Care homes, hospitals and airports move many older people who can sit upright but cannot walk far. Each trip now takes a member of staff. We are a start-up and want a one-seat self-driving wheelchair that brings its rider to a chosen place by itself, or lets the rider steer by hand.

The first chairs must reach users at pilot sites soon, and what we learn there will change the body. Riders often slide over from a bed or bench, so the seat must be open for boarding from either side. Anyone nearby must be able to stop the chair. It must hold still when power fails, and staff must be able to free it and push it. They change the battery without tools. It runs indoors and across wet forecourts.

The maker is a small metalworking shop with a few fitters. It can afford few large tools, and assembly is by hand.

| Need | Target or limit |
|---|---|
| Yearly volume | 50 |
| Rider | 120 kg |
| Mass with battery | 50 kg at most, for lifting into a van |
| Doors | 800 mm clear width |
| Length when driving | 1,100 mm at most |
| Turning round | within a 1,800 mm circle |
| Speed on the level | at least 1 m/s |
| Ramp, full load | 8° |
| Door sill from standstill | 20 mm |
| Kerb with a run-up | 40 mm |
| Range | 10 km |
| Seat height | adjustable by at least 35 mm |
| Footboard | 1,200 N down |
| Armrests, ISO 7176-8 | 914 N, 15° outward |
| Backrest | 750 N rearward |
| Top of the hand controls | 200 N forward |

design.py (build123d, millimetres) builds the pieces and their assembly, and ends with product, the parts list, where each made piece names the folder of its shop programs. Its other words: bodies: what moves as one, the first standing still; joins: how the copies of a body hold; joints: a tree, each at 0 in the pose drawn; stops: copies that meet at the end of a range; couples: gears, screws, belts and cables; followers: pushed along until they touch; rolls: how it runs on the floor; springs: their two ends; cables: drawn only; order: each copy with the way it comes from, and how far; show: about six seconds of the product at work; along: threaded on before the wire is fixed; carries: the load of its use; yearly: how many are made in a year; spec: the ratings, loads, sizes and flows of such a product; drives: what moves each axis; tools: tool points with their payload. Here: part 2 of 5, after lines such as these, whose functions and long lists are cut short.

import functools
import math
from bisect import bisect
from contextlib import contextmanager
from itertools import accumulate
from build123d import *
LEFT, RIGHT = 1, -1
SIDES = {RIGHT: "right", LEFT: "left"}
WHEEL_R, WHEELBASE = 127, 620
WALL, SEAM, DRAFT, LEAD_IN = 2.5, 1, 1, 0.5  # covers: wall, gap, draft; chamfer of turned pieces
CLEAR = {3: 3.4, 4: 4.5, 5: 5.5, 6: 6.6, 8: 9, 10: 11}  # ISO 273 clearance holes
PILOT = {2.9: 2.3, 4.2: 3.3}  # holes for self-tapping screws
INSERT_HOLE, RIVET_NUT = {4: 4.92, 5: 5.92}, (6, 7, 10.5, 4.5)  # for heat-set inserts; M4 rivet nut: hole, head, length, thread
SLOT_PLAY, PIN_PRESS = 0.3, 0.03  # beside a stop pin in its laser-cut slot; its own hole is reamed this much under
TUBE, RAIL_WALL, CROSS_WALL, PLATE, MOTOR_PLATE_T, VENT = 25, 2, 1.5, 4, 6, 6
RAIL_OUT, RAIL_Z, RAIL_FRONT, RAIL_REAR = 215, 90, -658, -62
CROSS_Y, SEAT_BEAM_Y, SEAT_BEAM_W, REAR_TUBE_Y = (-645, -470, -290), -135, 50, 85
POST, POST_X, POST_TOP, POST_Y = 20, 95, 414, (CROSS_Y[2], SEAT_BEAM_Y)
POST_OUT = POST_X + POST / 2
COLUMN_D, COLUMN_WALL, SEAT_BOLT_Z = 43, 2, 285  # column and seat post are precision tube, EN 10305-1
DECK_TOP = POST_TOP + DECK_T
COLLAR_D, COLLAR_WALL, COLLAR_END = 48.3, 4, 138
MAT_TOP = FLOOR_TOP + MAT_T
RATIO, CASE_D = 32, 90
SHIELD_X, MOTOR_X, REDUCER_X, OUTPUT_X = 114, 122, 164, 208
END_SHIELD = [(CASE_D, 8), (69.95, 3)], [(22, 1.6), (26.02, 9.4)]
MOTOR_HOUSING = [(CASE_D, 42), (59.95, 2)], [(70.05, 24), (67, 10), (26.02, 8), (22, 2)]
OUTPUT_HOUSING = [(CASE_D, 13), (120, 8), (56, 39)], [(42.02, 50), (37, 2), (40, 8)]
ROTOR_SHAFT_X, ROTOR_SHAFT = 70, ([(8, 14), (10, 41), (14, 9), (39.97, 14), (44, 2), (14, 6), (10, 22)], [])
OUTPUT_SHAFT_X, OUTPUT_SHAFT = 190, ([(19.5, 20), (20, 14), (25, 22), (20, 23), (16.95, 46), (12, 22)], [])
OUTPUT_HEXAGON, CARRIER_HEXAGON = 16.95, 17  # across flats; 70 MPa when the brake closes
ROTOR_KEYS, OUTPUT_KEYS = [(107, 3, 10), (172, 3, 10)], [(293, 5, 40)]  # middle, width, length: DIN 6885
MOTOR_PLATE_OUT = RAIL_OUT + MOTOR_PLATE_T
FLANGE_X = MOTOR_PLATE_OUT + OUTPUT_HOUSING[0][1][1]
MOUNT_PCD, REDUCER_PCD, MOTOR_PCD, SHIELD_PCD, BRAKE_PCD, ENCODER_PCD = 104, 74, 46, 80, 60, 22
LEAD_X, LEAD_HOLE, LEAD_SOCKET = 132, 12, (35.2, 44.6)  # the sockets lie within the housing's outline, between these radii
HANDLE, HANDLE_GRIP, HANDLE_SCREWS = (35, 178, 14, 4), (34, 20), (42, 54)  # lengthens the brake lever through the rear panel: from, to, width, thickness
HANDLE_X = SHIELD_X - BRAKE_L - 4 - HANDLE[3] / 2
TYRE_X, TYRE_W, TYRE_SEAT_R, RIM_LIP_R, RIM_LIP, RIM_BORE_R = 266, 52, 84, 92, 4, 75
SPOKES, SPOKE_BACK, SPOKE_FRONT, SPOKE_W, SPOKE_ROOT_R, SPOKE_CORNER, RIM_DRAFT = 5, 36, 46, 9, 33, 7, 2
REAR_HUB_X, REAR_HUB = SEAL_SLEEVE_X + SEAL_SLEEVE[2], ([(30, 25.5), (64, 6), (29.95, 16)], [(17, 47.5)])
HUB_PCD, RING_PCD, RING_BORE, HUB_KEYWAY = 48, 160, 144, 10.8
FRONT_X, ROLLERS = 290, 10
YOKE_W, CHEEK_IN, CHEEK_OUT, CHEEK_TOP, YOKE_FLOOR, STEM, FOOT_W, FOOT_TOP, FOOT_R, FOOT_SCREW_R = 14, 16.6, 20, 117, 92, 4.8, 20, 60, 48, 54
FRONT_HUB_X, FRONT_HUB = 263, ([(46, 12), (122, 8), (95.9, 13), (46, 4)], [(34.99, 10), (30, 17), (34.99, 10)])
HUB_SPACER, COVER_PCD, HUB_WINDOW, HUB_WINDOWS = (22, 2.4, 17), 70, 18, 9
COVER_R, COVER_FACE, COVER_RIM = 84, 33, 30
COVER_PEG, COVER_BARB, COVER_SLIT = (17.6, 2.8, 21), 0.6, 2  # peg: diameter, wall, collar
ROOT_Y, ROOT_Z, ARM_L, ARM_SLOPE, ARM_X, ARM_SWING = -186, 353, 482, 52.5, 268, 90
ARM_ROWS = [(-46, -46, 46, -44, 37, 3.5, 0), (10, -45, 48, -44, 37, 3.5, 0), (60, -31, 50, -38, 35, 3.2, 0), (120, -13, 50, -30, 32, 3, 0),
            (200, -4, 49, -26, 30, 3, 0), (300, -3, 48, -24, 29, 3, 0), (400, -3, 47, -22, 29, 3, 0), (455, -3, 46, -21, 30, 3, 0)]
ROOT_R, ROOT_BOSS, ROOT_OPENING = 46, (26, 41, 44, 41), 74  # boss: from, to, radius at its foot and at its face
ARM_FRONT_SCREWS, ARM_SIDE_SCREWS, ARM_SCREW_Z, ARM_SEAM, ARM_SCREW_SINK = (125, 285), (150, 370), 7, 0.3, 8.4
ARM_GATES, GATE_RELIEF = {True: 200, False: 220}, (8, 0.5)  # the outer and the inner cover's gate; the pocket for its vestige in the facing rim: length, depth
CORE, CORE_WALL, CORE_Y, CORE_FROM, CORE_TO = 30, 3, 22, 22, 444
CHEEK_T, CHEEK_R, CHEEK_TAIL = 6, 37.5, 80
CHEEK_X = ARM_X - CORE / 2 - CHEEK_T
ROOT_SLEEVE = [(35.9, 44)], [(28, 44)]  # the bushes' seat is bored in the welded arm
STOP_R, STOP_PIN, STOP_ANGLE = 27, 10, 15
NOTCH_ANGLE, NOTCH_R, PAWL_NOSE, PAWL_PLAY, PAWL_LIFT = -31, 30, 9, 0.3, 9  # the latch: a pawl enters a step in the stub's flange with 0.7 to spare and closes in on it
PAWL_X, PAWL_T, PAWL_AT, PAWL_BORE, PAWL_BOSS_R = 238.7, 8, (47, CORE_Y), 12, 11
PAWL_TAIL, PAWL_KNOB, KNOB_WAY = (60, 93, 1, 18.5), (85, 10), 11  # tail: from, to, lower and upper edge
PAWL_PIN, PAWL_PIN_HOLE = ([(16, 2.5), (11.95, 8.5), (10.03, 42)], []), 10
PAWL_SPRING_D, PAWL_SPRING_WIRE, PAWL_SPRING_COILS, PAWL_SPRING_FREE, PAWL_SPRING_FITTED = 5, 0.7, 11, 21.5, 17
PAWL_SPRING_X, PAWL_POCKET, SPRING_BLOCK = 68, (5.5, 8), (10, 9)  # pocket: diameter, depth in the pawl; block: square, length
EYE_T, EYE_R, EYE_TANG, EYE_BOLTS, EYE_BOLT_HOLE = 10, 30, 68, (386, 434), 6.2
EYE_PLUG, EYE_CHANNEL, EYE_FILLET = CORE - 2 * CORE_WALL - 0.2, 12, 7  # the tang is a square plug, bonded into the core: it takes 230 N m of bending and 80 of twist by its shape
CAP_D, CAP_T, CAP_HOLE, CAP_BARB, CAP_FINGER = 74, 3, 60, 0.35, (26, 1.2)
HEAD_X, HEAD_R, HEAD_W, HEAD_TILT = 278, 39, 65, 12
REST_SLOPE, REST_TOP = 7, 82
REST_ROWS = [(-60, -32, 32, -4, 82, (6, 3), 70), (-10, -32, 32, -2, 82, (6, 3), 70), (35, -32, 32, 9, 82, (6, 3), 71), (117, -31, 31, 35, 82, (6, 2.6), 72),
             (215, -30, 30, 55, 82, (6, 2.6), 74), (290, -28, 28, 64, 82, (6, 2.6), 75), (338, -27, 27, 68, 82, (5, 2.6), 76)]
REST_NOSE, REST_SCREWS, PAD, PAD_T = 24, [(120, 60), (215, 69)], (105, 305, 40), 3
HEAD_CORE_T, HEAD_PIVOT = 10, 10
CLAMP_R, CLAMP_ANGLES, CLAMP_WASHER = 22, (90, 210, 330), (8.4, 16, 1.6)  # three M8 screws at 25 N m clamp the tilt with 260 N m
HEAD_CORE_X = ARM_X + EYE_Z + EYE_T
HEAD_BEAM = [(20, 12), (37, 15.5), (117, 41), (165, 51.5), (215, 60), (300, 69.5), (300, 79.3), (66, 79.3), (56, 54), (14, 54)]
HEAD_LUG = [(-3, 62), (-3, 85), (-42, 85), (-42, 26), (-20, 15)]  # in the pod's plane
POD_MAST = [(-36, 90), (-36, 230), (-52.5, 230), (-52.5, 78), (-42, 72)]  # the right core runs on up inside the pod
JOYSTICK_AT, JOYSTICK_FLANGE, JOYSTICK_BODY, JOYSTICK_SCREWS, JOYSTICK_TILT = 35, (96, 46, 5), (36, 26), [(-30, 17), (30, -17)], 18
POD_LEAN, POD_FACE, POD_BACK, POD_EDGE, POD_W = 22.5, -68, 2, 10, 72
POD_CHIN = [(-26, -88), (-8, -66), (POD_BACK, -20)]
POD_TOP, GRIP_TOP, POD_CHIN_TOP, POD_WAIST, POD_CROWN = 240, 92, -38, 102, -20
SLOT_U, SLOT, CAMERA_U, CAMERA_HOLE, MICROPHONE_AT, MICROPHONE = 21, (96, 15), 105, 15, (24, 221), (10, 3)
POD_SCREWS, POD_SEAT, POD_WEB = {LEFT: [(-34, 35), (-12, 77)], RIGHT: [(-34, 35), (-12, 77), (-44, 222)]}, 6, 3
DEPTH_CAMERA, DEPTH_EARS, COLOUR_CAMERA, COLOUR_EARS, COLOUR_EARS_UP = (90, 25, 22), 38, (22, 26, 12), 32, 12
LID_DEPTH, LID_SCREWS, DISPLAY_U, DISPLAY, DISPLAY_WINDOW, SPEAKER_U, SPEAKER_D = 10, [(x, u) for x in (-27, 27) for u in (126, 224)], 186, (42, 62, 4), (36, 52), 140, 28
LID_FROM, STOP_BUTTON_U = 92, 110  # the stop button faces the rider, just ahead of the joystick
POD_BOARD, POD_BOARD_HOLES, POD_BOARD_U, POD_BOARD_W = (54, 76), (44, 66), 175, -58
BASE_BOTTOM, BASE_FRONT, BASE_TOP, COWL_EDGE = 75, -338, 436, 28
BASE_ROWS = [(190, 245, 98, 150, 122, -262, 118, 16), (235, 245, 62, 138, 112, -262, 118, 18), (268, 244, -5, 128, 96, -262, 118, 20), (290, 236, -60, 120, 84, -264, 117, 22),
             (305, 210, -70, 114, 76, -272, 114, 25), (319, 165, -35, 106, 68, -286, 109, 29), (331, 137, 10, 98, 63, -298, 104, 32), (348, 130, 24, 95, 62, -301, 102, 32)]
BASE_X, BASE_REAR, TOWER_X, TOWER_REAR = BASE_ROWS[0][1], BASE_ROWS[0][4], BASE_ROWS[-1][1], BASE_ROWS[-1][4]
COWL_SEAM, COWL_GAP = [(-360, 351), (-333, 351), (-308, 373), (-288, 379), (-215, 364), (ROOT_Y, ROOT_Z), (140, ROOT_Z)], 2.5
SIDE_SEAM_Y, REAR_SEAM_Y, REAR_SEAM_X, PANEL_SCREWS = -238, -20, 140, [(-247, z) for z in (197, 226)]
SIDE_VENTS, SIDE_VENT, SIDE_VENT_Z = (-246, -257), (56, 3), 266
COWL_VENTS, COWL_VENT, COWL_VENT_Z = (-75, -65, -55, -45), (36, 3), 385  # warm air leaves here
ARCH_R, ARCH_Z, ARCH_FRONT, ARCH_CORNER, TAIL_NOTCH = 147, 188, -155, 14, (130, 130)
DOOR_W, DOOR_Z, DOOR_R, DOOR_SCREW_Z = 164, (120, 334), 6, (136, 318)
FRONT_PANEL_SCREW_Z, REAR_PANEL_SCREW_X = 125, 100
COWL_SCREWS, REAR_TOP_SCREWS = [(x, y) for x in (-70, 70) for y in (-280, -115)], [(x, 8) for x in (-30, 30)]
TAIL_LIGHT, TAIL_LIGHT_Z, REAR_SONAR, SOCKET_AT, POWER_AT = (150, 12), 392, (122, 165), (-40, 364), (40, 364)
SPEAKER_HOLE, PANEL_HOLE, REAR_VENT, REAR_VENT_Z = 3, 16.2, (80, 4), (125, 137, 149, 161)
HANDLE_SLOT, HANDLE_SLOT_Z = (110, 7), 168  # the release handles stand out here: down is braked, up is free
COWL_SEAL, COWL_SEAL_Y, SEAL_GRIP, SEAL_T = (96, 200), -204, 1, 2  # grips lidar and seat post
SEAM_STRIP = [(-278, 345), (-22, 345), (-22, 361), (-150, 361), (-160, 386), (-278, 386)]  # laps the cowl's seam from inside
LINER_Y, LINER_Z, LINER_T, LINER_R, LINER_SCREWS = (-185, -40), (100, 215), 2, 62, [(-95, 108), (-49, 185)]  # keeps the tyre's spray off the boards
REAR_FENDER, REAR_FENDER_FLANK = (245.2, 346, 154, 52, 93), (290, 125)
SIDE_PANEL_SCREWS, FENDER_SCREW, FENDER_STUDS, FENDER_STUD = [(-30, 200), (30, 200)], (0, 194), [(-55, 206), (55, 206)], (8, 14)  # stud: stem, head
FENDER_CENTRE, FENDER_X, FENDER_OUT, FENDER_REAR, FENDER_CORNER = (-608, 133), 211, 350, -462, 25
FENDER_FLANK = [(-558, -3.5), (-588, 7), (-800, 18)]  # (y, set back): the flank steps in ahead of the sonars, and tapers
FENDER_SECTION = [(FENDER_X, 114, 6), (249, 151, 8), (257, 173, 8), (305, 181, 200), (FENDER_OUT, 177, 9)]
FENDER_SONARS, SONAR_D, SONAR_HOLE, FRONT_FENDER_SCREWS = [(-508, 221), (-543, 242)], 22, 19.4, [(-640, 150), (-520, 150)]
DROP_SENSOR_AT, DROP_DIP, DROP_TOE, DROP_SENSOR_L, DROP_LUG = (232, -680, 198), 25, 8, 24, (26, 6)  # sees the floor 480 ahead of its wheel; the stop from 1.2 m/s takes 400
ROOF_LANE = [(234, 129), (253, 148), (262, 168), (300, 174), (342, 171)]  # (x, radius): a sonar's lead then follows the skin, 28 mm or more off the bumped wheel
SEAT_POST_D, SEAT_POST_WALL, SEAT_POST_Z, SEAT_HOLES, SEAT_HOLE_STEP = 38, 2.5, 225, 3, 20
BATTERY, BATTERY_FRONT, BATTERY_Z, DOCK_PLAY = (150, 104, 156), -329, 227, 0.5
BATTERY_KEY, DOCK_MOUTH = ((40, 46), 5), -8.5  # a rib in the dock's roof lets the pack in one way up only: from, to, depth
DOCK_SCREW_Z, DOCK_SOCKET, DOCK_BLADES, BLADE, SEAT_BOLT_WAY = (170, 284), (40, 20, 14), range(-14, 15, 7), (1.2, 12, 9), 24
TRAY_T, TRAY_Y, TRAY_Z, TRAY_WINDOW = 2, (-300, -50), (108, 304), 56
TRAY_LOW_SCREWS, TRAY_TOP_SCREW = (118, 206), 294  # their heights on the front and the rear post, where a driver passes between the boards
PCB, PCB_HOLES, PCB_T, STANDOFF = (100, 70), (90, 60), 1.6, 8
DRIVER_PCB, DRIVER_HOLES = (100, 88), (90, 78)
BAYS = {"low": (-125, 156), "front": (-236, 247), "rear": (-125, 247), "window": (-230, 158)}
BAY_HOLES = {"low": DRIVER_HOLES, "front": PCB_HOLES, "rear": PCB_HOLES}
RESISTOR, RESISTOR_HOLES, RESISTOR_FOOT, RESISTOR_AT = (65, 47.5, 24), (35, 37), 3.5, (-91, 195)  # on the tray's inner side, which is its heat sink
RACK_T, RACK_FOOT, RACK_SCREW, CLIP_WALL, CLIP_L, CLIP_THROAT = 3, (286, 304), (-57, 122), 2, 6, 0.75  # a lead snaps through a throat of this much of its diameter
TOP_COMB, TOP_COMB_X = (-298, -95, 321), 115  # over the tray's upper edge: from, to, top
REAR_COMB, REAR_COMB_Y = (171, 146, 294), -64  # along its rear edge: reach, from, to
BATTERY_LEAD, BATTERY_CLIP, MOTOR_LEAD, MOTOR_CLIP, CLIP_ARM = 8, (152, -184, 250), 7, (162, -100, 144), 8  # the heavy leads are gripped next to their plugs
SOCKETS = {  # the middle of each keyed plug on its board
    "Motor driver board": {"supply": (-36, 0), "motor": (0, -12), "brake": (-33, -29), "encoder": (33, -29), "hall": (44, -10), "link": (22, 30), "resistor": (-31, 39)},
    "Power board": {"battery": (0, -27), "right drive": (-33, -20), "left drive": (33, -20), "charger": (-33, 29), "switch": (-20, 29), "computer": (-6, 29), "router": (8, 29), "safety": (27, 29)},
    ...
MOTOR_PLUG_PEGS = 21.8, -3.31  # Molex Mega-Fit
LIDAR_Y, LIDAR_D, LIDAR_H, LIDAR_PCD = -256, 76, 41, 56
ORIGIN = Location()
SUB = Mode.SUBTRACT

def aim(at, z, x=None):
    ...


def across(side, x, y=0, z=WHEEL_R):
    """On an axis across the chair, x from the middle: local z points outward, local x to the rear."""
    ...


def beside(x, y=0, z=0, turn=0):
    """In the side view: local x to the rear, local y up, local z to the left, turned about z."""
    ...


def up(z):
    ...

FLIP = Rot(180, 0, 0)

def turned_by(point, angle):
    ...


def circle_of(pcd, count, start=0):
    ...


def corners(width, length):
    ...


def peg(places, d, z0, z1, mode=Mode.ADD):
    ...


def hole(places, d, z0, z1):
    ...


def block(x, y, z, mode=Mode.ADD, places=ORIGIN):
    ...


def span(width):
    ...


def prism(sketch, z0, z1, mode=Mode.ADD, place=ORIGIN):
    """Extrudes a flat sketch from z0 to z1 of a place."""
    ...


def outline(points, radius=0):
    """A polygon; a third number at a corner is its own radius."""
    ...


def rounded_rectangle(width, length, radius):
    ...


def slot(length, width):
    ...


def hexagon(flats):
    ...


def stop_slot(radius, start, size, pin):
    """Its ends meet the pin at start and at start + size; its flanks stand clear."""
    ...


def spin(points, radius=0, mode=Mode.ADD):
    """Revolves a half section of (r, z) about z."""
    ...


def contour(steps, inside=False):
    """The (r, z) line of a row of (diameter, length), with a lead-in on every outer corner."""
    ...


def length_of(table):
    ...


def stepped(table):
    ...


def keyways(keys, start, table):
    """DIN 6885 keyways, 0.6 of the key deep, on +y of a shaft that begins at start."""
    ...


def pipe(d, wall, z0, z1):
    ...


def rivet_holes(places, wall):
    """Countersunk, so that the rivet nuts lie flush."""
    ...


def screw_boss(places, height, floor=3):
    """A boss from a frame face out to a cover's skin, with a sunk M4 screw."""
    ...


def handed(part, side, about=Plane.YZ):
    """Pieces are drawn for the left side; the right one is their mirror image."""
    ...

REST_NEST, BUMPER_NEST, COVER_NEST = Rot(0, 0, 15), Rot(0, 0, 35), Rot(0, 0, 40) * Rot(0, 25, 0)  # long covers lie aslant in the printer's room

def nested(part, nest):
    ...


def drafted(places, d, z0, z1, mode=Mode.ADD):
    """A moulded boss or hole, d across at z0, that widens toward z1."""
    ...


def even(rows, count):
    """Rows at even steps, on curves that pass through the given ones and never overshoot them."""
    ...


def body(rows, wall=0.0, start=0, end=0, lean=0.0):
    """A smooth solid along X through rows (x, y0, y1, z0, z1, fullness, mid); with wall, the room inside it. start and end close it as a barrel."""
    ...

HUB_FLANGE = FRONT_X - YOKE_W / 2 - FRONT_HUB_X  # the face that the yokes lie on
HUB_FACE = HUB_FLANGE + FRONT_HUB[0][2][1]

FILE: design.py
def make_front_hub():
    with BuildPart() as hub:
        stepped(FRONT_HUB)
        hole(circle_of(2 * FOOT_SCREW_R, ROLLERS), 5, 0, HUB_FLANGE)
        hole(circle_of(COVER_PCD, HUB_WINDOWS, 60), HUB_WINDOW, 0, HUB_FACE)
    return hub.part


def make_hub_spacer():
    with BuildPart() as spacer:
        pipe(*HUB_SPACER[:2], 0, HUB_SPACER[2])
    return spacer.part


def make_wheel_cover():
    """Three split pegs snap through the hub's windows; each lets go at a pull of some 60 N."""
    foot, back = FRONT_HUB_X + HUB_FACE - FRONT_X, FRONT_HUB_X + FRONT_HUB[0][0][1] - FRONT_X
    r, wall, collar, barb = COVER_PEG[0] / 2, COVER_PEG[1], COVER_PEG[2] / 2, HUB_WINDOW / 2 + COVER_BARB
    with BuildPart() as split_peg:
        spin([(r - wall, back - 4), (r - 0.4, back - 4), (barb, back - 1.2), (barb, back - COVER_BARB), (r, back + HUB_WINDOW / 2 - r), (r, foot), (collar, foot),
              (collar, COVER_FACE - 1), (collar - wall, COVER_FACE - 1), (collar - wall, foot + 3), (r - wall, foot + 1.5)])
        block(span(COVER_SLIT), span(2 * collar), (back - 4, foot - 1), SUB, [Rot(0, 0, 45), Rot(0, 0, -45)])
    with BuildPart() as cover:
        spin([(0, COVER_FACE), (COVER_R - 4, COVER_FACE, 4), (COVER_R, COVER_RIM + 1), (COVER_R, COVER_RIM), (COVER_R - 5, COVER_RIM), (COVER_R - 6, COVER_FACE - WALL), (0, COVER_FACE - WALL)])
        with PolarLocations(COVER_PCD / 2, 3, 60):
            add(split_peg.part)
    return cover.part


# ======== Rear drives and wheels ========
def make_output_housing():
    with BuildPart() as housing:
        stepped(OUTPUT_HOUSING)  # seats for two 6004 bearings and a 25 x 40 x 7 seal
        hole(circle_of(MOUNT_PCD, 4, 45), CLEAR[6], 0, FLANGE_X - OUTPUT_X)
        hole(circle_of(REDUCER_PCD, 4), CLEAR[5], 0, FLANGE_X - OUTPUT_X)
    return housing.part


def make_motor_housing():
    with BuildPart() as housing:
        stepped(MOTOR_HOUSING)  # seats for the stator and a 6000 bearing
        hole(circle_of(SHIELD_PCD, 4, 45), 4, 0, 11)
        hole(circle_of(MOTOR_PCD, 4, 45), CLEAR[4], 0, length_of(MOTOR_HOUSING))
        hole([aim((0, 0, LEAD_X - MOTOR_X), way) for way in ((-1, 0, 0), (0, 1, 0))], LEAD_HOLE, 0, CASE_D)
    return housing.part


def make_end_shield():
    with BuildPart() as shield:
        stepped(END_SHIELD)  # steel: the brake disc runs on its back
        hole(circle_of(SHIELD_PCD, 4, 45), CLEAR[4], 0, MOTOR_X - SHIELD_X)
        hole(circle_of(BRAKE_PCD, 3, 60), 4, 0, length_of(END_SHIELD))
    return shield.part


def make_rotor_shaft():
    with BuildPart() as shaft:
        stepped(ROTOR_SHAFT)
        keyways(ROTOR_KEYS, ROTOR_SHAFT_X, ROTOR_SHAFT)
    return shaft.part


def make_output_shaft():
    with BuildPart() as shaft:
        stepped(OUTPUT_SHAFT)
        prism(rounded_rectangle(30, 30, 1) - hexagon(OUTPUT_HEXAGON), 0, OUTPUT_SHAFT[0][0][1], SUB)
        keyways(OUTPUT_KEYS, OUTPUT_SHAFT_X, OUTPUT_SHAFT)
    return shaft.part


def make_rear_hub():
    with BuildPart() as hub:
        stepped(REAR_HUB)
        block(span(OUTPUT_KEYS[0][1]), (0, HUB_KEYWAY), (0, length_of(REAR_HUB)), SUB)  # DIN 6885 keyway
        hole(circle_of(HUB_PCD, SPOKES, 54), 6, 0, length_of(REAR_HUB))
    return hub.part


def rim_windows(front=SPOKE_FRONT):
    """The five windows between the spokes, drafted from the spokes' back."""
    half = 180 / SPOKES
    with BuildSketch(Plane.XY.offset(SPOKE_BACK)) as window:
        Circle(RIM_BORE_R - 1)
        apex = SPOKE_W / 2 / math.sin(math.radians(half))
        add(outline([(apex, 0), *((apex + 100, s * 100 * math.tan(math.radians(half))) for s in (-1, 1))]), mode=Mode.INTERSECT)
        with Locations((SPOKE_ROOT_R, 0)):
            Rectangle(100, 200, align=(Align.MIN, Align.CENTER), mode=Mode.INTERSECT)
        fillet(window.vertices().group_by(Axis.X)[0], 2 * SPOKE_CORNER)
        fillet(window.vertices().group_by(Axis.X)[-1], SPOKE_CORNER)
    one = Solid.extrude_taper(window.sketch.face(), (0, 0, front - SPOKE_BACK), -RIM_DRAFT)
    return [Rot(0, 0, 54 + k * 2 * half) * one for k in range(SPOKES)]


def rim_inside(back, front):
    """The barrel's drafted inside, (r, z) from z = back to the spokes, and from the spokes to z = front."""
    lean = math.tan(math.radians(RIM_DRAFT))
    return ([(RIM_BORE_R + (SPOKE_BACK - back) * lean, back), (RIM_BORE_R, SPOKE_BACK)],
            [(RIM_BORE_R + 1, SPOKE_FRONT), (RIM_BORE_R + 1 + 1.5 * (front - SPOKE_FRONT), front)])


def rim_outside():
    """The tyre's seat with its lead-in, and the lip with both edges broken: (r, z) from the back to the front."""
    return [(r, RIM_LIP + z) for r, z in contour([(2 * TYRE_SEAT_R, TYRE_W - 2 * RIM_LIP), (2 * RIM_LIP_R, RIM_LIP)])]


def make_rim():
    back, front = rim_inside(RIM_LIP, TYRE_W)
    bore = REAR_HUB[0][0][0] / 2
    with BuildPart() as rim:
        spin([*back, (bore, SPOKE_BACK), (bore, SPOKE_FRONT), *front, *rim_outside()[::-1]])
        add(rim_windows(), mode=SUB)
        hole(circle_of(HUB_PCD, SPOKES, 54), CLEAR[6], SPOKE_BACK, SPOKE_FRONT)
        hole(circle_of(RING_PCD, SPOKES, 18), 4, RIM_LIP, RIM_LIP + 10)
    return rim.part


def make_rim_ring():
    with BuildPart() as ring:
        pipe(2 * RIM_LIP_R, RIM_LIP_R - RING_BORE / 2, 0, RIM_LIP)
        hole(circle_of(RING_PCD, SPOKES, 18), CLEAR[4], 0, RIM_LIP)
    return ring.part


def make_release_handle():
    start, end, width, thick = HANDLE
    with BuildPart() as handle:
        prism(slot(end - start, width), 0, thick, place=Pos((start + end) / 2, 0))
        prism(slot(*HANDLE_GRIP), 0, thick, place=Pos(end - HANDLE_GRIP[0] / 2, 0))
        hole([Pos(x, 0) for x in HANDLE_SCREWS], CLEAR[4], 0, thick)
    return handle.part


# ======== Side arms ========
def make_arm_core(side):
    """The arm's aluminium tube, in the arm's plane."""
    with BuildPart() as core:
        prism(rounded_rectangle(CORE, CORE, CORE_WALL), CORE_FROM, CORE_TO, place=beside(0, CORE_Y))
        block((CORE_FROM, CORE_TO), span(CORE - 2 * CORE_WALL), span(CORE - 2 * CORE_WALL), SUB, Pos(0, CORE_Y))
        rivet_holes(arm_screws(side, True) + arm_screws(side, False), CORE_WALL)
        hole(eye_bolts(side), EYE_BOLT_HOLE, -CORE_WALL, 0)
        hole(Pos(*PAWL_AT), PAWL_PIN_HOLE, *span(CORE))
    return core.part


def eye_bolts(side):
    return [aim((x, CORE_Y, -side * CORE / 2), (0, 0, -side)) for x in EYE_BOLTS]


def arm_screws(side, outer):
    if outer:
        return [aim((x, CORE_Y + CORE / 2, side * ARM_SCREW_Z), (0, 1, 0)) for x in ARM_FRONT_SCREWS]
    return [aim((x, CORE_Y, -side * CORE / 2), (0, 0, -side)) for x in ARM_SIDE_SCREWS]


def make_root_cheek(inner):
    """Welded to both sides of the core; the inner one has the stop slot."""
    y0, y1 = CORE_Y - CORE / 2 + 4, CORE_Y + CORE / 2 - 4
    with BuildPart() as cheek:
        with BuildSketch():
            Circle(CHEEK_R)
            add(outline([(10, -CHEEK_R + 2), (CHEEK_TAIL, y0, 4), (CHEEK_TAIL, y1, 4), (10, y1)]))
            Circle(ROOT_SLEEVE[0][0][0] / 2 + 0.1, mode=SUB)
            if inner:
                add(stop_slot(STOP_R, STOP_ANGLE, ARM_SWING, STOP_PIN), mode=SUB)
        extrude(amount=CHEEK_T)
        hole(Pos(*PAWL_AT), PAWL_PIN_HOLE, 0, CHEEK_T)
    return cheek.part


def make_root_sleeve():
    with BuildPart() as sleeve:
        stepped(ROOT_SLEEVE)
    return sleeve.part


PAWL_SPRING_Y = PAWL_TAIL[3] - PAWL_POCKET[1]
BLOCK_Y = PAWL_AT[1] + (PAWL_TAIL[3] - PAWL_AT[1]) / math.cos(math.radians(PAWL_LIFT)) + (PAWL_SPRING_X + SPRING_BLOCK[0] / 2 - PAWL_AT[0]) * math.tan(math.radians(PAWL_LIFT))  # the lifted tail meets it
BLOCK_POCKET = aim((0, 0, CHEEK_X - PAWL_X - PAWL_T / 2), (0, -1, 0)), PAWL_SPRING_Y + PAWL_SPRING_FITTED - BLOCK_Y  # mouth, depth


def make_pawl():
    """In the arm's plane. It rides on the flange and drops in as the arm comes forward; the notch pushes it within 5 degrees of its pin, so no load lifts it."""
    x0, x1, y0, y1 = PAWL_TAIL
    nose = [turned_by(at, NOTCH_ANGLE) for at in ((NOTCH_R, 36), (NOTCH_R, PAWL_PLAY), (NOTCH_R + PAWL_NOSE, PAWL_PLAY), (45, 18))]
    with BuildPart() as pawl:
        with BuildSketch():
            add(outline([*nose, (x0, y0, 6), (x1, y0, 6), (x1, y1, 6), (PAWL_AT[0], y1)]))
            with Locations(PAWL_AT):
                Circle(PAWL_BOSS_R)
        extrude(amount=PAWL_T)
        hole(Pos(*PAWL_AT), PAWL_BORE, 0, PAWL_T)
        hole(Pos(*PAWL_KNOB), 5, 0, PAWL_T)
        hole(aim((PAWL_SPRING_X, y1, PAWL_T / 2), (0, 1, 0)), PAWL_POCKET[0], -PAWL_POCKET[1], 0)
    return pawl.part


def make_pawl_pin():
    with BuildPart() as pin:
        stepped(PAWL_PIN)
    return pin.part


def make_pawl_spring():
    with BuildPart() as spring:
        pipe(PAWL_SPRING_D, PAWL_SPRING_WIRE, 0, PAWL_SPRING_FITTED)
    return spring.part


def make_spring_block():
    """Welded to the inner cheek at z = 0; it seats the pawl's spring and ends the pawl's lift."""
    side, length = SPRING_BLOCK
    with BuildPart() as seat:
        block(span(side), (0, side), (0, length))
        hole(BLOCK_POCKET[0], PAWL_POCKET[0], -BLOCK_POCKET[1], 0)
    return seat.part


def clamp_screws(turn=0):
    return [Pos(*turned_by((CLAMP_R, 0), angle + turn)) for angle in CLAMP_ANGLES]


EYE_MOUTH = CORE_TO - ARM_L  # the core's end, from the head's axis


def eye_outline():
    y0, y1 = (CORE_Y + y for y in span(EYE_PLUG))
    with BuildSketch() as shape:
        Circle(EYE_R + 2)
        add(outline([(EYE_MOUTH - EYE_TANG, y0, 3), (0, y0), (0, EYE_R + 2), (-14, y1, 20), (EYE_MOUTH - EYE_TANG, y1, 3)]))
        fillet(shape.vertices().sort_by_distance((-EYE_R, y0, 0))[0], EYE_FILLET)
    return shape.sketch


def eye_threads():
    """For the core's bolts and for the head's clamp screws."""
    return {6: [Pos(x - ARM_L, CORE_Y) for x in EYE_BOLTS], 8: clamp_screws(ARM_SLOPE - REST_SLOPE - 180)}


def make_arm_eye(side):
    """Plugged into the top of the core, it carries the head's pivot pin and clamp screws; its origin is the head's axis."""
    with BuildPart() as eye:
        prism(eye_outline(), 0, EYE_PLUG)
        block((EYE_MOUTH, 2 * EYE_R), span(4 * EYE_R), (EYE_T, EYE_PLUG), SUB)
        block((EYE_MOUTH - EYE_TANG, EYE_MOUTH), span(EYE_CHANNEL), (EYE_T, EYE_PLUG), SUB, Pos(0, CORE_Y))
        hole(ORIGIN, HEAD_PIVOT - PIN_PRESS, 0, EYE_T)
        for d, places in eye_threads().items():
            hole(places, d, 0, EYE_T)
    return handed(eye.part, side, Plane.XY)


def in_rest(point):
    """A point of the pod's plane, in the armrest's plane."""
    return turned_by(point, POD_LEAN + REST_SLOPE)


def make_head_core(side):
    """The beam inside the armrest and the lug inside the grip or pod; the slots let the tilt be set."""
    lug = HEAD_LUG[:2] + POD_MAST + HEAD_LUG[3:] if side == RIGHT else HEAD_LUG
    with BuildPart() as core:
        with BuildSketch():
            Circle(EYE_R + 3)
            add(outline(HEAD_BEAM + [in_rest(p) for p in lug], 4))
            for angle in CLAMP_ANGLES:
                add(stop_slot(CLAMP_R, angle, -HEAD_TILT, 8), mode=SUB)
        extrude(amount=HEAD_CORE_T)
        hole(ORIGIN, HEAD_PIVOT + 0.1, 0, HEAD_CORE_T)
        hole([Pos(*at) for at in REST_SCREWS + [in_rest(p) for p in POD_SCREWS[side]]], 4, 0, HEAD_CORE_T)
    return core.part


@functools.cache
def arm_body(outer, wall=0.0):
    """The arm with the boss of its root hub, drafted for one of its covers; with wall, the room inside it."""
    z0, z1, foot, face = ROOT_BOSS
    with BuildPart() as solid:
        add(body(ARM_ROWS, wall, start=ROOT_R, lean=math.tan(math.radians(DRAFT if outer else -DRAFT))))
        spin([(0, 1), (foot - wall + 0.5, 1), (foot - wall, z0), (face - wall, z1 - wall, wall / 2 if wall else 2), (0, z1 - wall)])
    return solid.part


def gate_relief(outer):
    """Runs across a cover's front rim where the other cover has its gate, and ramps out at both ends."""
    length, depth = GATE_RELIEF
    ramp = [(length / 2, depth), (length / 2 + 4 * depth, -depth)]
    with BuildPart() as relief:
        prism(outline([(s * x, (ARM_SEAM / 2 + z) * (1 if outer else -1)) for s in (1, -1) for x, z in ramp[::s]]), -2 * CORE, 0,
              place=aim((ARM_GATES[not outer], CORE_Y, 0), (0, -1, 0), (1, 0, 0)))
    return relief.part

def make_arm_cover(side, outer):
    """Printed, with draft along z for a later mould; the outer one's screws bear on bridges that are open toward the seam; the pawl's knob comes through the inner one."""
    half, places = ORIGIN if outer else FLIP, arm_screws(LEFT, outer)
    with BuildPart() as cover:
        add(arm_body(outer))
        with BuildPart(mode=SUB):
            add(arm_body(outer, WALL))
            for x in ARM_FRONT_SCREWS if outer else ():
                bridge = Pos(x, CORE_Y + CORE / 2 + 20)
                extrude(bridge * up(CORE / 2) * rounded_rectangle(14, 40, 1), amount=CORE / 2, dir=(0, 0, -1), taper=DRAFT / 2, mode=SUB)
                extrude(bridge * up(CORE / 2) * rounded_rectangle(14, 40, 1), amount=CORE / 2, taper=-DRAFT / 2, mode=SUB)
            if not outer:
                drafted(places, 12, 0, 20, SUB)
        block((-99, 600), (-99, 99), (ARM_SEAM / 2, 99), Mode.INTERSECT, half)
        add(gate_relief(outer), mode=SUB)
        drafted(half * Pos(ARM_L, 0), 2 * HEAD_R + 2 * SEAM, 0, 60, SUB)
        drafted(half, *((CAP_HOLE, ROOT_BOSS[1] - WALL - 1) if outer else (ROOT_OPENING, 15)), 60, SUB)
        for x in ARM_FRONT_SCREWS if outer else ():
            with BuildPart(mode=SUB):
                extrude(Pos(x, CORE_Y + CORE / 2 + 22.9) * rounded_rectangle(10, 40, 0.5), amount=CORE, taper=DRAFT / 2)
                add(arm_body(outer, WALL), mode=Mode.INTERSECT)
        drafted(places, ARM_SCREW_SINK, 3, 20, SUB)
        hole(places, CLEAR[4], -1, 3)
        if not outer:
            x, y = (a - b for a, b in zip(PAWL_KNOB, PAWL_AT))
            prism(stop_slot(math.hypot(x, y), math.degrees(math.atan2(y, x)), PAWL_LIFT, KNOB_WAY), -60, 0, SUB, Pos(*PAWL_AT))
    return nested(handed(cover.part, side, Plane.XY), COVER_NEST)


def make_hub_cap():
    r, barb = CAP_HOLE / 2 - 0.15, CAP_HOLE / 2 + CAP_BARB
    finger = [(r - CAP_FINGER[1], CAP_T - 1), (r, CAP_T - 1), (r, -WALL - 0.1), (barb, -WALL - 0.1), (barb, -WALL - 0.6), (r - 0.1, -WALL - 3), (r - CAP_FINGER[1], -WALL - 3)]
    with BuildPart() as cap:
        spin([(0, CAP_T), (CAP_D / 2 - 5, CAP_T, 12), (CAP_D / 2, 1), (CAP_D / 2, 0), (r + 1.5, 0), (r + 1.5, CAP_T - 1.2), (0, CAP_T - 1.2)])
        for k in range(4):
            revolve(Rot(0, 0, 90 * k + 45 - CAP_FINGER[0] / 2) * (Plane.XZ * outline(finger)), Axis.Z, CAP_FINGER[0])
    return cap.part


REST_PLANE = aim((0, 0, 0), (0, 1, 0), (1, 0, 0))  # lays the lofted rows into the side view
POD_IN_REST = Rot(0, 0, POD_LEAN + REST_SLOPE)
ARM_IN_REST = Rot(0, 0, 180 - ARM_SLOPE + REST_SLOPE)
CORE_FACE = HEAD_CORE_X - HEAD_X  # the core's inner face, from the head's middle


def on_rest(x, height=REST_TOP):
    return aim((x, height, 0), (0, 1, 0), (1, 0, 0))


def head_screws(points, side=LEFT):
    return [aim((*at, side * CORE_FACE), (0, 0, -side)) for at in points]


@functools.cache
def armrest_skin():
    inner = HEAD_W / 2 - WALL
    with BuildPart() as rest:
        add(REST_PLANE * body(REST_ROWS, end=REST_NOSE))
        spin([(0, -HEAD_W / 2), (HEAD_R, -HEAD_W / 2, 1.5), (HEAD_R, HEAD_W / 2, 1.5), (0, HEAD_W / 2)])
        add(REST_PLANE * body(REST_ROWS, WALL, end=REST_NOSE), mode=SUB)
        hole(ORIGIN, 2 * (HEAD_R - WALL), -inner, inner)
        hole(ORIGIN, CAP_HOLE, *span(2 * HEAD_W))
    return rest.part


def make_armrest(side):
    inner = HEAD_W / 2 - WALL
    with BuildSketch() as front:  # all that the pod takes
        add(POD_IN_REST * outline([(POD_BACK + SEAM / 2, -60), (POD_BACK + SEAM / 2, 150), (-120, 150), (-120, -60)]))
        Circle(HEAD_R + 0.1, mode=SUB)
    with BuildPart() as rest:
        add(armrest_skin())
        prism(front.sketch, -HEAD_W, HEAD_W, SUB)
        block((-60, POD_BACK), (-60, 60), (-inner, inner), SUB, POD_IN_REST)
        block((-60, 0), (-8, 60), (-inner, inner), SUB, ARM_IN_REST)  # the arm's way in
        prism(rounded_rectangle(PAD[1] - PAD[0], PAD[2], 12), -1.5, 0.3, place=on_rest((PAD[0] + PAD[1]) / 2))  # flat for the pad
        for place, height in zip(head_screws(REST_SCREWS), (17, 16)):
            peg(place, 12, 0, height)
        hole(head_screws(REST_SCREWS), 8.4, 3, 30)
        hole(head_screws(REST_SCREWS), CLEAR[4], 0, 3)
        if side == RIGHT:
            stick = on_rest(JOYSTICK_AT)
            prism(rounded_rectangle(*JOYSTICK_FLANGE[:2], 10), -2, 0.3, place=stick)
            hole(stick, JOYSTICK_BODY[0] + 0.6, -5, 1)
            screws = [stick * Pos(x, side * y) for x, y in JOYSTICK_SCREWS]
            peg(screws, 7.5, -8, 0)
            hole(screws, PILOT[2.9], -8, 1)
    return nested(handed(rest.part, side, Plane.XY), REST_NEST)


def make_arm_pad():
    with BuildPart() as pad:
        prism(rounded_rectangle(PAD[1] - PAD[0], PAD[2], 12), 0, PAD_T)
    return pad.part


def pod_body(top, wall=0.0):
    """Pod or grip in its own plane: x through its thickness toward the rider, y up along its face."""
    back = [(POD_BACK + 3, POD_WAIST - 20), (POD_CROWN, top, 12)] if top > POD_WAIST else [(POD_BACK + 20, top, 12)]
    line = [(POD_CHIN[0][0], POD_CHIN[0][1], 12), (POD_BACK + 20, -60, 12), (POD_BACK + 20, 40, 12), *back, (POD_FACE, top, 14), (POD_FACE, POD_CHIN_TOP, 24)]
    if top > POD_WAIST:
        line[3] = (*line[3], 12)
    with BuildPart() as solid:
        with BuildSketch():
            add(outline(line))
            if wall:
                offset(amount=-wall)
        extrude(amount=POD_W / 2 - wall, both=True)
        fillet([e for f in solid.faces().filter_by(Axis.Z) for e in f.edges()], POD_EDGE - wall)
    return solid.part


POD_SLOPE = math.degrees(math.atan2(POD_BACK + 3 - POD_CROWN, POD_TOP - POD_WAIST + 20))
LID_PLANE = Pos(POD_CROWN, POD_TOP) * Rot(0, 0, POD_SLOPE) * aim((0, -POD_TOP, 0), (1, 0, 0), (0, 0, -1))  # on the pod's back, z toward the rider
FACE_PLANE = aim((POD_FACE + WALL, 0, 0), (1, 0, 0), (0, 0, -1))  # inside the front wall, z toward the rider


def lid_room(grow):
    with BuildPart() as room:
        block(span(99), (LID_FROM - grow, 300), (-LID_DEPTH - grow, 40), places=LID_PLANE)
    return room.part


def camera_screws(u, pitch):
    return [FACE_PLANE * Pos(x, u) for x in span(pitch)]


def make_pod(side):
    """The right one is the tall pod, the left one the short grip."""
    top = POD_TOP if side == RIGHT else GRIP_TOP
    with BuildPart() as pod:
        add(pod_body(top))
        add(pod_body(top, WALL), mode=SUB)
        waist = POD_WAIST - 2 if side == RIGHT else 150
        prism(outline([(-40, -110), *POD_CHIN, (POD_BACK, waist), (60, waist), (60, -110)]), -POD_W, POD_W, SUB)
        hole(ORIGIN, 2 * HEAD_R + 2 * SEAM, -POD_W, POD_W)
        prism(outline([(-47, -110), (-47, -52), (0, -40), (0, -110)]), *span(POD_W - 2 * WALL - 1), SUB)  # the arm moves in here as the head tilts
        prism(slot(*SLOT), -WALL, 1, SUB, FACE_PLANE * Pos(0, SLOT_U) * Rot(0, 0, 90))
        with BuildPart():  # webs tie the screws' bosses to the front wall
            for x, u in POD_SCREWS[side]:
                block((POD_FACE, x), (u - POD_WEB / 2, u + POD_WEB / 2), (-side * (DEPTH_CAMERA[1] / 2 + 1), -side * POD_W / 2))
            add(pod_body(top, WALL / 2), mode=Mode.INTERSECT)
        screw_boss(head_screws(POD_SCREWS[side], side), POD_W / 2 + CORE_FACE, POD_SEAT)
        bosses = camera_screws(SLOT_U, DEPTH_EARS)
        if side == RIGHT:
            add(lid_room(0.2), mode=SUB)
            block((POD_BACK - 5, 60), (60, LID_FROM + 4), span(POD_W - 2 * WALL - 3), SUB)
            hole(FACE_PLANE * Pos(0, CAMERA_U), CAMERA_HOLE, -WALL, 1)
            prism(slot(*MICROPHONE), -WALL, 1, SUB, FACE_PLANE * Pos(*MICROPHONE_AT))
            bosses += camera_screws(CAMERA_U + COLOUR_EARS_UP, COLOUR_EARS)
            posts = [FACE_PLANE * Pos(0, POD_BOARD_U) * p for p in corners(*POD_BOARD_HOLES)]
            peg(posts, 7, -1, POD_BOARD_W - POD_FACE - WALL)
            hole(posts, PILOT[2.9], -1, 9)
            for place in lid_screws():
                peg(place * Pos(math.copysign(1, place.position.Z) * -2, 0), 10, -18, -LID_DEPTH - 0.2)
                hole(place, PILOT[2.9], -18, 0)
        peg(bosses, 7.5, -1, 10)
        hole(bosses, PILOT[2.9], 0, 10)
    return pod.part


def lid_screws():
    return [LID_PLANE * Pos(*at) for at in LID_SCREWS]


def make_pod_lid():
    with BuildPart() as lid:
        add(pod_body(POD_TOP))
        add(pod_body(POD_TOP, WALL), mode=SUB)
        add(lid_room(0), mode=Mode.INTERSECT)
        peg(lid_screws(), 8, -LID_DEPTH - 0.2, -1.5)
        hole(lid_screws(), 6, -LID_DEPTH + 1.8, 1)
        hole(lid_screws(), CLEAR[3], -LID_DEPTH - 1, 0)
        prism(rounded_rectangle(*DISPLAY_WINDOW, 2), -WALL, 1, SUB, LID_PLANE * Pos(0, DISPLAY_U))
        hole([LID_PLANE * Pos(0, SPEAKER_U) * p for p in [ORIGIN, *circle_of(9, 6), *circle_of(18, 12)]], SPEAKER_HOLE, -WALL, 1)
        hole(LID_PLANE * Pos(0, STOP_BUTTON_U), PANEL_HOLE, -WALL, 1)
    return lid.part


# ======== Base shell ========
def base_plan(row, wall=0.0):
    z, x, rear_corner, rear_x, rear, front_corner, front_x, radius = row
    half = [(front_x, BASE_FRONT), (x, front_corner), (x, rear_corner), (rear_x, rear)]
    with BuildSketch() as plan:
        add(outline(half + [(-a, b) for a, b in half[::-1]], radius))
        if wall:
            offset(amount=-wall)
    return plan.sketch


def base_body(wall=0.0):
    """Upright walls, a shoulder that sweeps in under the arms, and the tower with its rounded top."""
    rows = even(BASE_ROWS, 19)
    rows[0], rows[-1] = BASE_ROWS[0], BASE_ROWS[-1]
    near = [(rows[max(k - 1, 0)], rows[min(k + 1, len(rows) - 1)]) for k in range(len(rows))]
    tilts = [0, *(math.atan2(max(a[1] - b[1], (a[2] - b[2]) / 3), b[0] - a[0]) for a, b in near[1:-1]), 0]
    with BuildPart() as base:
        loft([up(r[0] - wall * math.sin(t)) * base_plan(r, wall) for r, t in zip(rows, tilts)])
        prism(base_plan(rows[0], wall), BASE_BOTTOM - wall, rows[0][0])
        prism(base_plan(rows[-1], wall), rows[-1][0], BASE_TOP - wall)
        fillet(base.faces().sort_by(Axis.Z)[-1].edges(), COWL_EDGE - wall)
    return base.part


@functools.cache
def base_shell():
    with BuildPart() as shell:
        add(base_body())
        add(base_body(WALL), mode=SUB)
        hole(beside(0, ROOT_Y, ROOT_Z), COLLAR_D + 3, *span(2 * BASE_X))
    return shell.part


def over_seam(lift):
    return outline([(y, z + lift) for y, z in COWL_SEAM] + [(COWL_SEAM[-1][0], 500), (COWL_SEAM[0][0], 500)])


def make_cowl():
    with BuildPart() as cowl:
        add(base_shell())
        block(span(600), (-400, REAR_SEAM_Y - SEAM / 2), (300, 500), Mode.INTERSECT)
        prism(over_seam(COWL_GAP / 2), -300, 300, Mode.INTERSECT, beside(0))
        hole(Pos(0, LIDAR_Y, BASE_TOP), LIDAR_D + 4, -9, 1)
        hole(Pos(0, SEAT_BEAM_Y, BASE_TOP), COLUMN_D + 2, -9, 1)
        screw_boss([Pos(*at, DECK_TOP) for at in COWL_SCREWS], BASE_TOP - DECK_TOP)
        for y in COWL_VENTS:
            prism(slot(*COWL_VENT), -300, 0, SUB, beside(0, y, COWL_VENT_Z, 90))
    return cowl.part


def make_cowl_seal():
    with BuildPart() as seal:
        prism(rounded_rectangle(*COWL_SEAL, 12), 0, SEAL_T, place=Pos(0, COWL_SEAL_Y))
        for y, d in ((LIDAR_Y, LIDAR_D), (SEAT_BEAM_Y, SEAT_POST_D)):
            hole(Pos(0, y), d - SEAL_GRIP, 0, SEAL_T)
    return seal.part


def make_seam_strip():
    with BuildPart() as strip:
        prism(outline(SEAM_STRIP, 3), 0, SEAL_T)
        prism(slot(3 * COLLAR_D + 1, COLLAR_D + 1), 0, SEAL_T, SUB, Pos(ROOT_Y, ROOT_Z - COLLAR_D) * Rot(0, 0, 90))
    return strip.part


def make_arch_liner():
    with BuildPart() as liner:
        prism(outline([(LINER_Y[a], LINER_Z[b]) for a, b in ((0, 0), (1, 0), (1, 1), (0, 1))], 4), 0, LINER_T)
        hole(Pos(0, WHEEL_R), 2 * LINER_R, 0, LINER_T)
        hole([Pos(*at) for at in LINER_SCREWS], CLEAR[4], 0, LINER_T)
    return liner.part


def make_side_panel(side):
    with BuildPart() as panel:
        add(base_shell())
        prism(outline([(50, SIDE_SEAM_Y + SEAM / 2), (300, SIDE_SEAM_Y + SEAM / 2), (300, 150), (REAR_SEAM_X + SEAM / 2, 150), (REAR_SEAM_X + SEAM / 2, REAR_SEAM_Y - SEAM / 2), (50, REAR_SEAM_Y - SEAM / 2)]), 0, 400, Mode.INTERSECT)
        prism(over_seam(-COWL_GAP / 2), 0, 300, SUB, beside(0))
        arch = -math.sqrt(ARCH_R ** 2 - (ARCH_Z - WHEEL_R) ** 2)
        foot = [(ARCH_FRONT - 20, 0), (ARCH_FRONT - 20, BASE_BOTTOM - 0.5), (ARCH_FRONT, BASE_BOTTOM - 0.5, ARCH_CORNER)]
        prism(outline([*foot, (ARCH_FRONT, WHEEL_R - 7), (-ARCH_R, WHEEL_R - 2), (arch, ARCH_Z, 10), (70, ARCH_Z, 20), (70, 0)]), BASE_X - 9, 300, SUB, beside(0))
        block((TAIL_NOTCH[0], 300), (60, 150), (0, TAIL_NOTCH[1]), SUB)
        screw_boss([across(LEFT, MOTOR_PLATE_OUT, *at) for at in SIDE_PANEL_SCREWS], BASE_X - MOTOR_PLATE_OUT)
        screw = across(LEFT, MOTOR_PLATE_OUT, *FENDER_SCREW)
        peg(screw, 11, 0, REAR_FENDER[0] - MOTOR_PLATE_OUT)
        hole(screw, CLEAR[4], 0, 30)
        studs = [across(LEFT, REAR_FENDER[0] + WALL + 0.2, *at) for at in FENDER_STUDS]  # the fender hangs on them
        peg(studs, FENDER_STUD[0], -1.5 * WALL, 0)
        peg(studs, FENDER_STUD[1], 0, WALL)
        for at in PANEL_SCREWS:
            lug = across(LEFT, BASE_X - WALL, *at)
            block((-6, 24), span(14), (-12, -0.35), places=lug)  # the front panel is screwed to it
            block((SIDE_SEAM_Y - at[0] + 2, 24), span(14), (-1, 1), places=lug)
            hole(lug, PILOT[4.2], -12, 0)
    return handed(panel.part, side)


def door_outline(gap):
    return Pos(0, sum(DOOR_Z) / 2) * rounded_rectangle(DOOR_W + 2 * gap, DOOR_Z[1] - DOOR_Z[0] + 2 * gap, DOOR_R + gap)


FRONT_PLANE = aim((0, BASE_FRONT, 0), (0, -1, 0), (1, 0, 0))  # x across, y up, z forward
POST_FACE = BASE_FRONT - POST_Y[0] + POST / 2  # the front posts' face, on that plane


def make_front_panel(side):
    flank = outline([(-350, MAT_TOP + 0.3), (SIDE_SEAM_Y - SEAM / 2, MAT_TOP + 0.3), (SIDE_SEAM_Y - SEAM / 2, 400), (-350, 400)]) - over_seam(-COWL_GAP / 2)
    with BuildPart() as panel:
        add(base_shell())
        prism(flank, SEAM / 2, 300, Mode.INTERSECT, beside(0))
        prism(door_outline(1.5), -9, 1, SUB, FRONT_PLANE)
        for y in SIDE_VENTS:
            prism(slot(*SIDE_VENT), -40, 5, SUB, beside(BASE_X, y, SIDE_VENT_Z, 90))
        hole([across(LEFT, BASE_X, *at) for at in PANEL_SCREWS], CLEAR[4], -9, 1)
        screw_boss(FRONT_PLANE * Pos(POST_X, FRONT_PANEL_SCREW_Z, POST_FACE), -POST_FACE)
    return handed(panel.part, side)


def on_rear(x, z):
    return aim((x, BASE_REAR if z < BASE_ROWS[0][0] else TOWER_REAR, z), (0, 1, 0), (-1, 0, 0))


def make_rear_panel():
    with BuildPart() as panel:
        add(base_shell())
        block(span(2 * REAR_SEAM_X - SEAM), (REAR_SEAM_Y + SEAM / 2, 200), (0, 500), Mode.INTERSECT)
        screw_boss([Pos(*at, DECK_TOP) for at in REAR_TOP_SCREWS], BASE_TOP - DECK_TOP)
        screw_boss([aim((s * REAR_PANEL_SCREW_X, REAR_TUBE_Y + TUBE / 2, RAIL_Z), (0, 1, 0)) for s in SIDES], BASE_REAR - REAR_TUBE_Y - TUBE / 2)
        hole([on_rear(s * REAR_SONAR[0], REAR_SONAR[1]) for s in SIDES], SONAR_HOLE, -9, 1)
        hole([on_rear(*SOCKET_AT), on_rear(*POWER_AT)], PANEL_HOLE, -9, 1)
        prism(slot(TAIL_LIGHT[0] - 4, TAIL_LIGHT[1] - 4), -9, 1, SUB, on_rear(0, TAIL_LIGHT_Z))
        for z in REAR_VENT_Z:
            prism(slot(*REAR_VENT), -9, 1, SUB, on_rear(0, z))
        for s in SIDES:
            prism(slot(*HANDLE_SLOT), -20, 1, SUB, on_rear(s * HANDLE_X, HANDLE_SLOT_Z) * Rot(0, 0, 90))
    return panel.part


def make_battery_door():
    screws = [Pos(0, z) for z in DOOR_SCREW_Z]
    with BuildPart() as door:
        prism(door_outline(0), -WALL, 0)
        peg(screws, 14, DOCK_MOUTH, -1)
        hole(screws, CLEAR[5], DOCK_MOUTH, 0)
        for x in span(BATTERY[0] - 30):  # ribs that keep the pack on its contacts
            block((x - 1.25, x + 1.25), (BATTERY_Z - 65, BATTERY_Z + 65), (BASE_FRONT - BATTERY_FRONT + 0.2, -1))
    return door.part


def make_battery_dock():
    """A sleeve with guide ribs, on the front plane; the pack slides in along -z."""
    width, height = BATTERY[0] + 2 * DOCK_PLAY + 2, BATTERY[2] + 2 * DOCK_PLAY
    mouth, back = DOCK_MOUTH, BASE_FRONT - BATTERY_FRONT - BATTERY[1]
    middle = Pos(0, BATTERY_Z)
    with BuildPart() as dock:
        prism(rounded_rectangle(width + 2 * WALL, height + 2 * WALL, 6), back - WALL, mouth - 1, place=middle)
        prism(rounded_rectangle(width, height, 3.5), back, 0, SUB, middle)
        prism(rounded_rectangle(56, 90, 12), *span(200), SUB, middle * aim((0, 0, back + 38), (1, 0, 0), (0, 0, 1)))
        block(BATTERY_KEY[0], (BATTERY[2] / 2 - BATTERY_KEY[1], height / 2 + 1), (back, mouth - 1), places=middle)
        for s in SIDES:
            for z in DOCK_SCREW_Z:
                block((s * (width / 2 - 1), s * (width / 2 + 1)), (z - 3, z + 3), (back, mouth - 6))
                block((s * (width / 2 + 1), s * POST_OUT), (z - 10, z + 10), (POST_FACE, POST_FACE + 4))
                hole(Pos(s * POST_X, z), CLEAR[4], POST_FACE, 0)
        for z in DOOR_SCREW_Z:
            block(span(16), sorted((z + math.copysign(8, z - BATTERY_Z), BATTERY_Z + math.copysign(height / 2 + 1, z - BATTERY_Z))), (mouth - 14, mouth))
            hole(Pos(0, z), INSERT_HOLE[5], mouth - 14, mouth)
        block(span(DOCK_SOCKET[0] + 0.4), span(DOCK_SOCKET[1] + 0.4), (back - WALL, back), SUB, middle)
        hole(Pos(0, SEAT_BOLT_Z), SEAT_BOLT_WAY, back - WALL, back)  # with the pack out, a key reaches the seat's bolt
        screws = [middle * Pos(x, 0) for x in span(DOCK_SOCKET[0] + 14)]
        peg(screws, 8, back - 9, back - 1)
        hole(screws, PILOT[2.9], back - 9, back)
    return dock.part


def make_tray():
    with BuildPart() as tray:
        prism(outline([(TRAY_Y[a], TRAY_Z[b]) for a, b in ((0, 0), (1, 0), (1, 1), (0, 1))], 6), 0, TRAY_T)
        hole([Pos(y, z) for y, low in zip(POST_Y, TRAY_LOW_SCREWS) for z in (low, TRAY_TOP_SCREW)], CLEAR[4], 0, TRAY_T)
        hole([Pos(*BAYS[bay]) * p for bay, pattern in BAY_HOLES.items() for p in corners(*pattern)], 4.2, 0, TRAY_T)
        hole([Pos(*RESISTOR_AT) * p for p in corners(*RESISTOR_HOLES)] + [Pos(*RACK_SCREW)], PILOT[4.2], 0, TRAY_T)
        hole(Pos(*BAYS["window"]), TRAY_WINDOW, 0, TRAY_T)
    return tray.part


def lead_seat(place, d, reach, width=0):
    """For a lead along z, or a row of them this wide: its seat, a throat toward +x, and an open way on to reach."""
    prism(slot(width, d), *span(3 * CLIP_L), SUB, place * Rot(0, 0, 90)) if width > d else hole(place, d, *span(3 * CLIP_L))
    block((0, reach), span(CLIP_THROAT * d), span(3 * CLIP_L), SUB, place)
    block((d / 2 + CLIP_WALL / 2, reach), span(d + 0.5), span(3 * CLIP_L), SUB, place)


def lead_clip(place, d):
    peg(place, d + 3 * CLIP_WALL, *span(CLIP_L))
    lead_seat(place, d, d)


def crossings(axis, at, way):
    """Where leads pass through a plane: the place, with z along the lead and x toward way, and the lead's diameter."""
    found = []
    for lead in CABLES:
        line = [Vector(point) for _, point, _ in lead["through"]]
        for a, b in zip(line, line[1:]):
            u, v = (list(p)[axis] - at for p in (a, b))
            if u * v < 0:
                along = (b - a).normalized()
                found.append((aim(a + (b - a) * (u / (u - v)), along, Vector(way) - along * along.dot(Vector(way))), lead["d"]))
    return found


def make_lead_rack(side):
    """Screwed to its tray: a comb over the upper edge and one along the rear edge grip each lead that passes, so that no plug carries a lead."""
    face, (y0, y1, top), (reach, z0, z1), rear = POST_OUT + TRAY_T, TOP_COMB, REAR_COMB, TRAY_Y[1]
    out = lambda *xs: [side * x for x in xs]
    with BuildPart() as rack:
        block(out(face, face + RACK_T), (y0, rear), RACK_FOOT)
        block(out(face, face + RACK_T), (REAR_COMB_Y, rear), (RACK_SCREW[1] - CLIP_ARM, RACK_FOOT[1]))
        block(out(face, TOP_COMB_X), (y0, y1), (RACK_FOOT[1] - RACK_T, RACK_FOOT[1]))
        block(out(*(TOP_COMB_X + x for x in span(RACK_T))), (y0, y1), (RACK_FOOT[1] - RACK_T, top))
        x, y, z = MOTOR_CLIP
        (x0, x1), low = (x + half for half in span(CLIP_ARM)), z - 2 * CLIP_ARM
        comb = [(face, z0), (x0, z0, 4), (x0, low), (reach, low, 4), (reach, z1, 6), (face, z1)]
        prism(outline([(side * p[0], *p[1:]) for p in comb]), *span(RACK_T), place=aim((0, REAR_COMB_Y, 0), FORWARD, (1, 0, 0)))
        block(out(x0, x1), (y - CLIP_L / 2, REAR_COMB_Y), (low, low + CLIP_ARM))
        block(out(x0, x1), span(CLIP_L), (low, z), places=Pos(0, y))
        lead_clip(aim((side * x, y, z), REARWARD, UP), MOTOR_LEAD)
        hole([across(side, face, *at) for at in [(y, TRAY_TOP_SCREW) for y in POST_Y] + [RACK_SCREW]], CLEAR[4], 0, RACK_T)
        if side == RIGHT:
            x, y, z = BATTERY_CLIP
            block(out(face, face + RACK_T), (y, y + CLIP_ARM), (z, RACK_FOOT[0]))
            block(out(face, x), (y, y + CLIP_ARM), span(CLIP_L), places=up(z))
            lead_clip(aim((side * x, y, z), UP, (side, 0, 0)), BATTERY_LEAD)
        for place, d in crossings(X, side * TOP_COMB_X, UP):
            if y0 < place.position.Y < y1 and RACK_FOOT[1] < place.position.Z < top:
                lead_seat(place, d, top - RACK_FOOT[1])
        for place, d in crossings(Y, REAR_COMB_Y, (side, 0, 0)):
            if face < side * place.position.X < reach and z0 < place.position.Z < z1:
                lead_seat(place, d, reach - face)
    return rack.part


def make_board(size=PCB, holes=PCB_HOLES):
    with BuildPart() as board:
        prism(rounded_rectangle(*size, 3), 0, PCB_T)
        hole(corners(*holes), 3.2, 0, PCB_T)
    return board.part


def make_driver_board():
    with BuildPart() as board:
        add(make_board(DRIVER_PCB, DRIVER_HOLES))
        hole([Pos(*SOCKETS["Motor driver board"]["motor"]) * Pos(x, MOTOR_PLUG_PEGS[1]) for x in span(MOTOR_PLUG_PEGS[0])], 3, 0, PCB_T)
    return board.part


# ======== Fenders and footboard ========
AXLE_PLANE = beside(0, 0, WHEEL_R)


def make_rear_fender(side):
    x0, x1, radius, shoulder, skirt = REAR_FENDER
    line = lambda w: [(0, x0 + w), (radius - w, x0 + w, 8 - w), (radius - w, x1 - w, shoulder - w), (0, x1 - w)]
    drop = ARCH_Z - WHEEL_R
    with BuildPart() as fender:
        spin(line(0))
        spin(line(WALL), mode=SUB)
        with BuildSketch(mode=Mode.PRIVATE) as opening:
            Circle(skirt)
            add(outline([(-ARCH_R + 12, -200), (200, -200), (200, drop), (-ARCH_R + 12, drop)]))
            fillet(opening.vertices().filter_by(lambda v: abs(v.X) < skirt), FENDER_CORNER)
        prism(opening.sketch, x1 - 20, x1, SUB)
        block((-ARCH_R + 12, 200), (-200, drop), (0, 400), SUB)
        flank = [(400, drop), (REAR_FENDER_FLANK[0], drop, FENDER_CORNER), (x0 + 8, REAR_FENDER_FLANK[1] - WHEEL_R), (0, REAR_FENDER_FLANK[1] - WHEEL_R), (0, -200), (400, -200)]
        prism(outline(flank), 0, 200, SUB, aim((0, 0, 0), (-1, 0, 0), (0, 0, 1)))
        hole(Pos(FENDER_SCREW[0], FENDER_SCREW[1] - WHEEL_R), CLEAR[4], x0, x0 + WALL)
        for y, z in FENDER_STUDS:  # open below: the fender lifts off over the wheel
            width = FENDER_STUD[0] + 0.4
            prism(slot(width + 40, width), x0, x0 + WALL, SUB, Pos(y, z - WHEEL_R - 20) * Rot(0, 0, 90))
    return handed(fender.part, side, Plane.XY)


def fender_body(wall=0.0):
    """About the fender's centre, z across: round above it, upright below."""
    with BuildSketch() as shape:
        add(outline([(-20, FENDER_X)] + [(r, x, c) for x, r, c in FENDER_SECTION] + [(-20, FENDER_OUT)]))
        if wall:
            offset(amount=-wall)
        Rectangle(100, 900, align=(Align.MAX, Align.CENTER), mode=SUB)
    half = Plane.XZ * shape.sketch
    with BuildPart() as solid:
        revolve(half, Axis.Z, 180)
        extrude([half.face(), (Rot(0, 0, 180) * half).face()], amount=80 + wall, dir=(0, -1, 0))
        block((FENDER_REAR - FENDER_CENTRE[0] - wall, 300), span(600), (0, 400), SUB)
        flank = [(y - FENDER_CENTRE[0], FENDER_OUT - back - wall) for y, back in FENDER_FLANK]
        prism(outline([(flank[0][0], 400), flank[0], (*flank[1], 30), flank[2], (flank[2][0], 400)]), *span(600), SUB, Location(Plane.XZ))
    return solid.part


def drop_sensor(side):
    """In its fender, z along the beam."""
    dip, toe = math.radians(DROP_DIP), math.radians(DROP_TOE)
    x, y, z = DROP_SENSOR_AT
    return aim((side * x, y, z), (side * math.cos(dip) * math.sin(toe), -math.cos(dip) * math.cos(toe), -math.sin(dip)), (math.cos(toe), side * math.sin(toe), 0))


def in_fender(x, radius, angle):
    """A point of the left fender; the angle rises from the rear."""
    y, z = turned_by((radius, 0), angle)
    return Vector(x, FENDER_CENTRE[0] + y, FENDER_CENTRE[1] + z)


def sonar_polar(k):
    y, z = (a - b for a, b in zip(FENDER_SONARS[k], FENDER_CENTRE))
    return math.hypot(y, z), math.degrees(math.atan2(z, y))


def roof_way(k):
    """Over the wheel, and down the outer wall into the sonar's side."""
    radius, angle = sonar_polar(k)
    return [in_fender(*at, angle) for at in (*ROOF_LANE, (ROOF_LANE[-1][0], radius + SONAR_D / 2 - 1.5))]
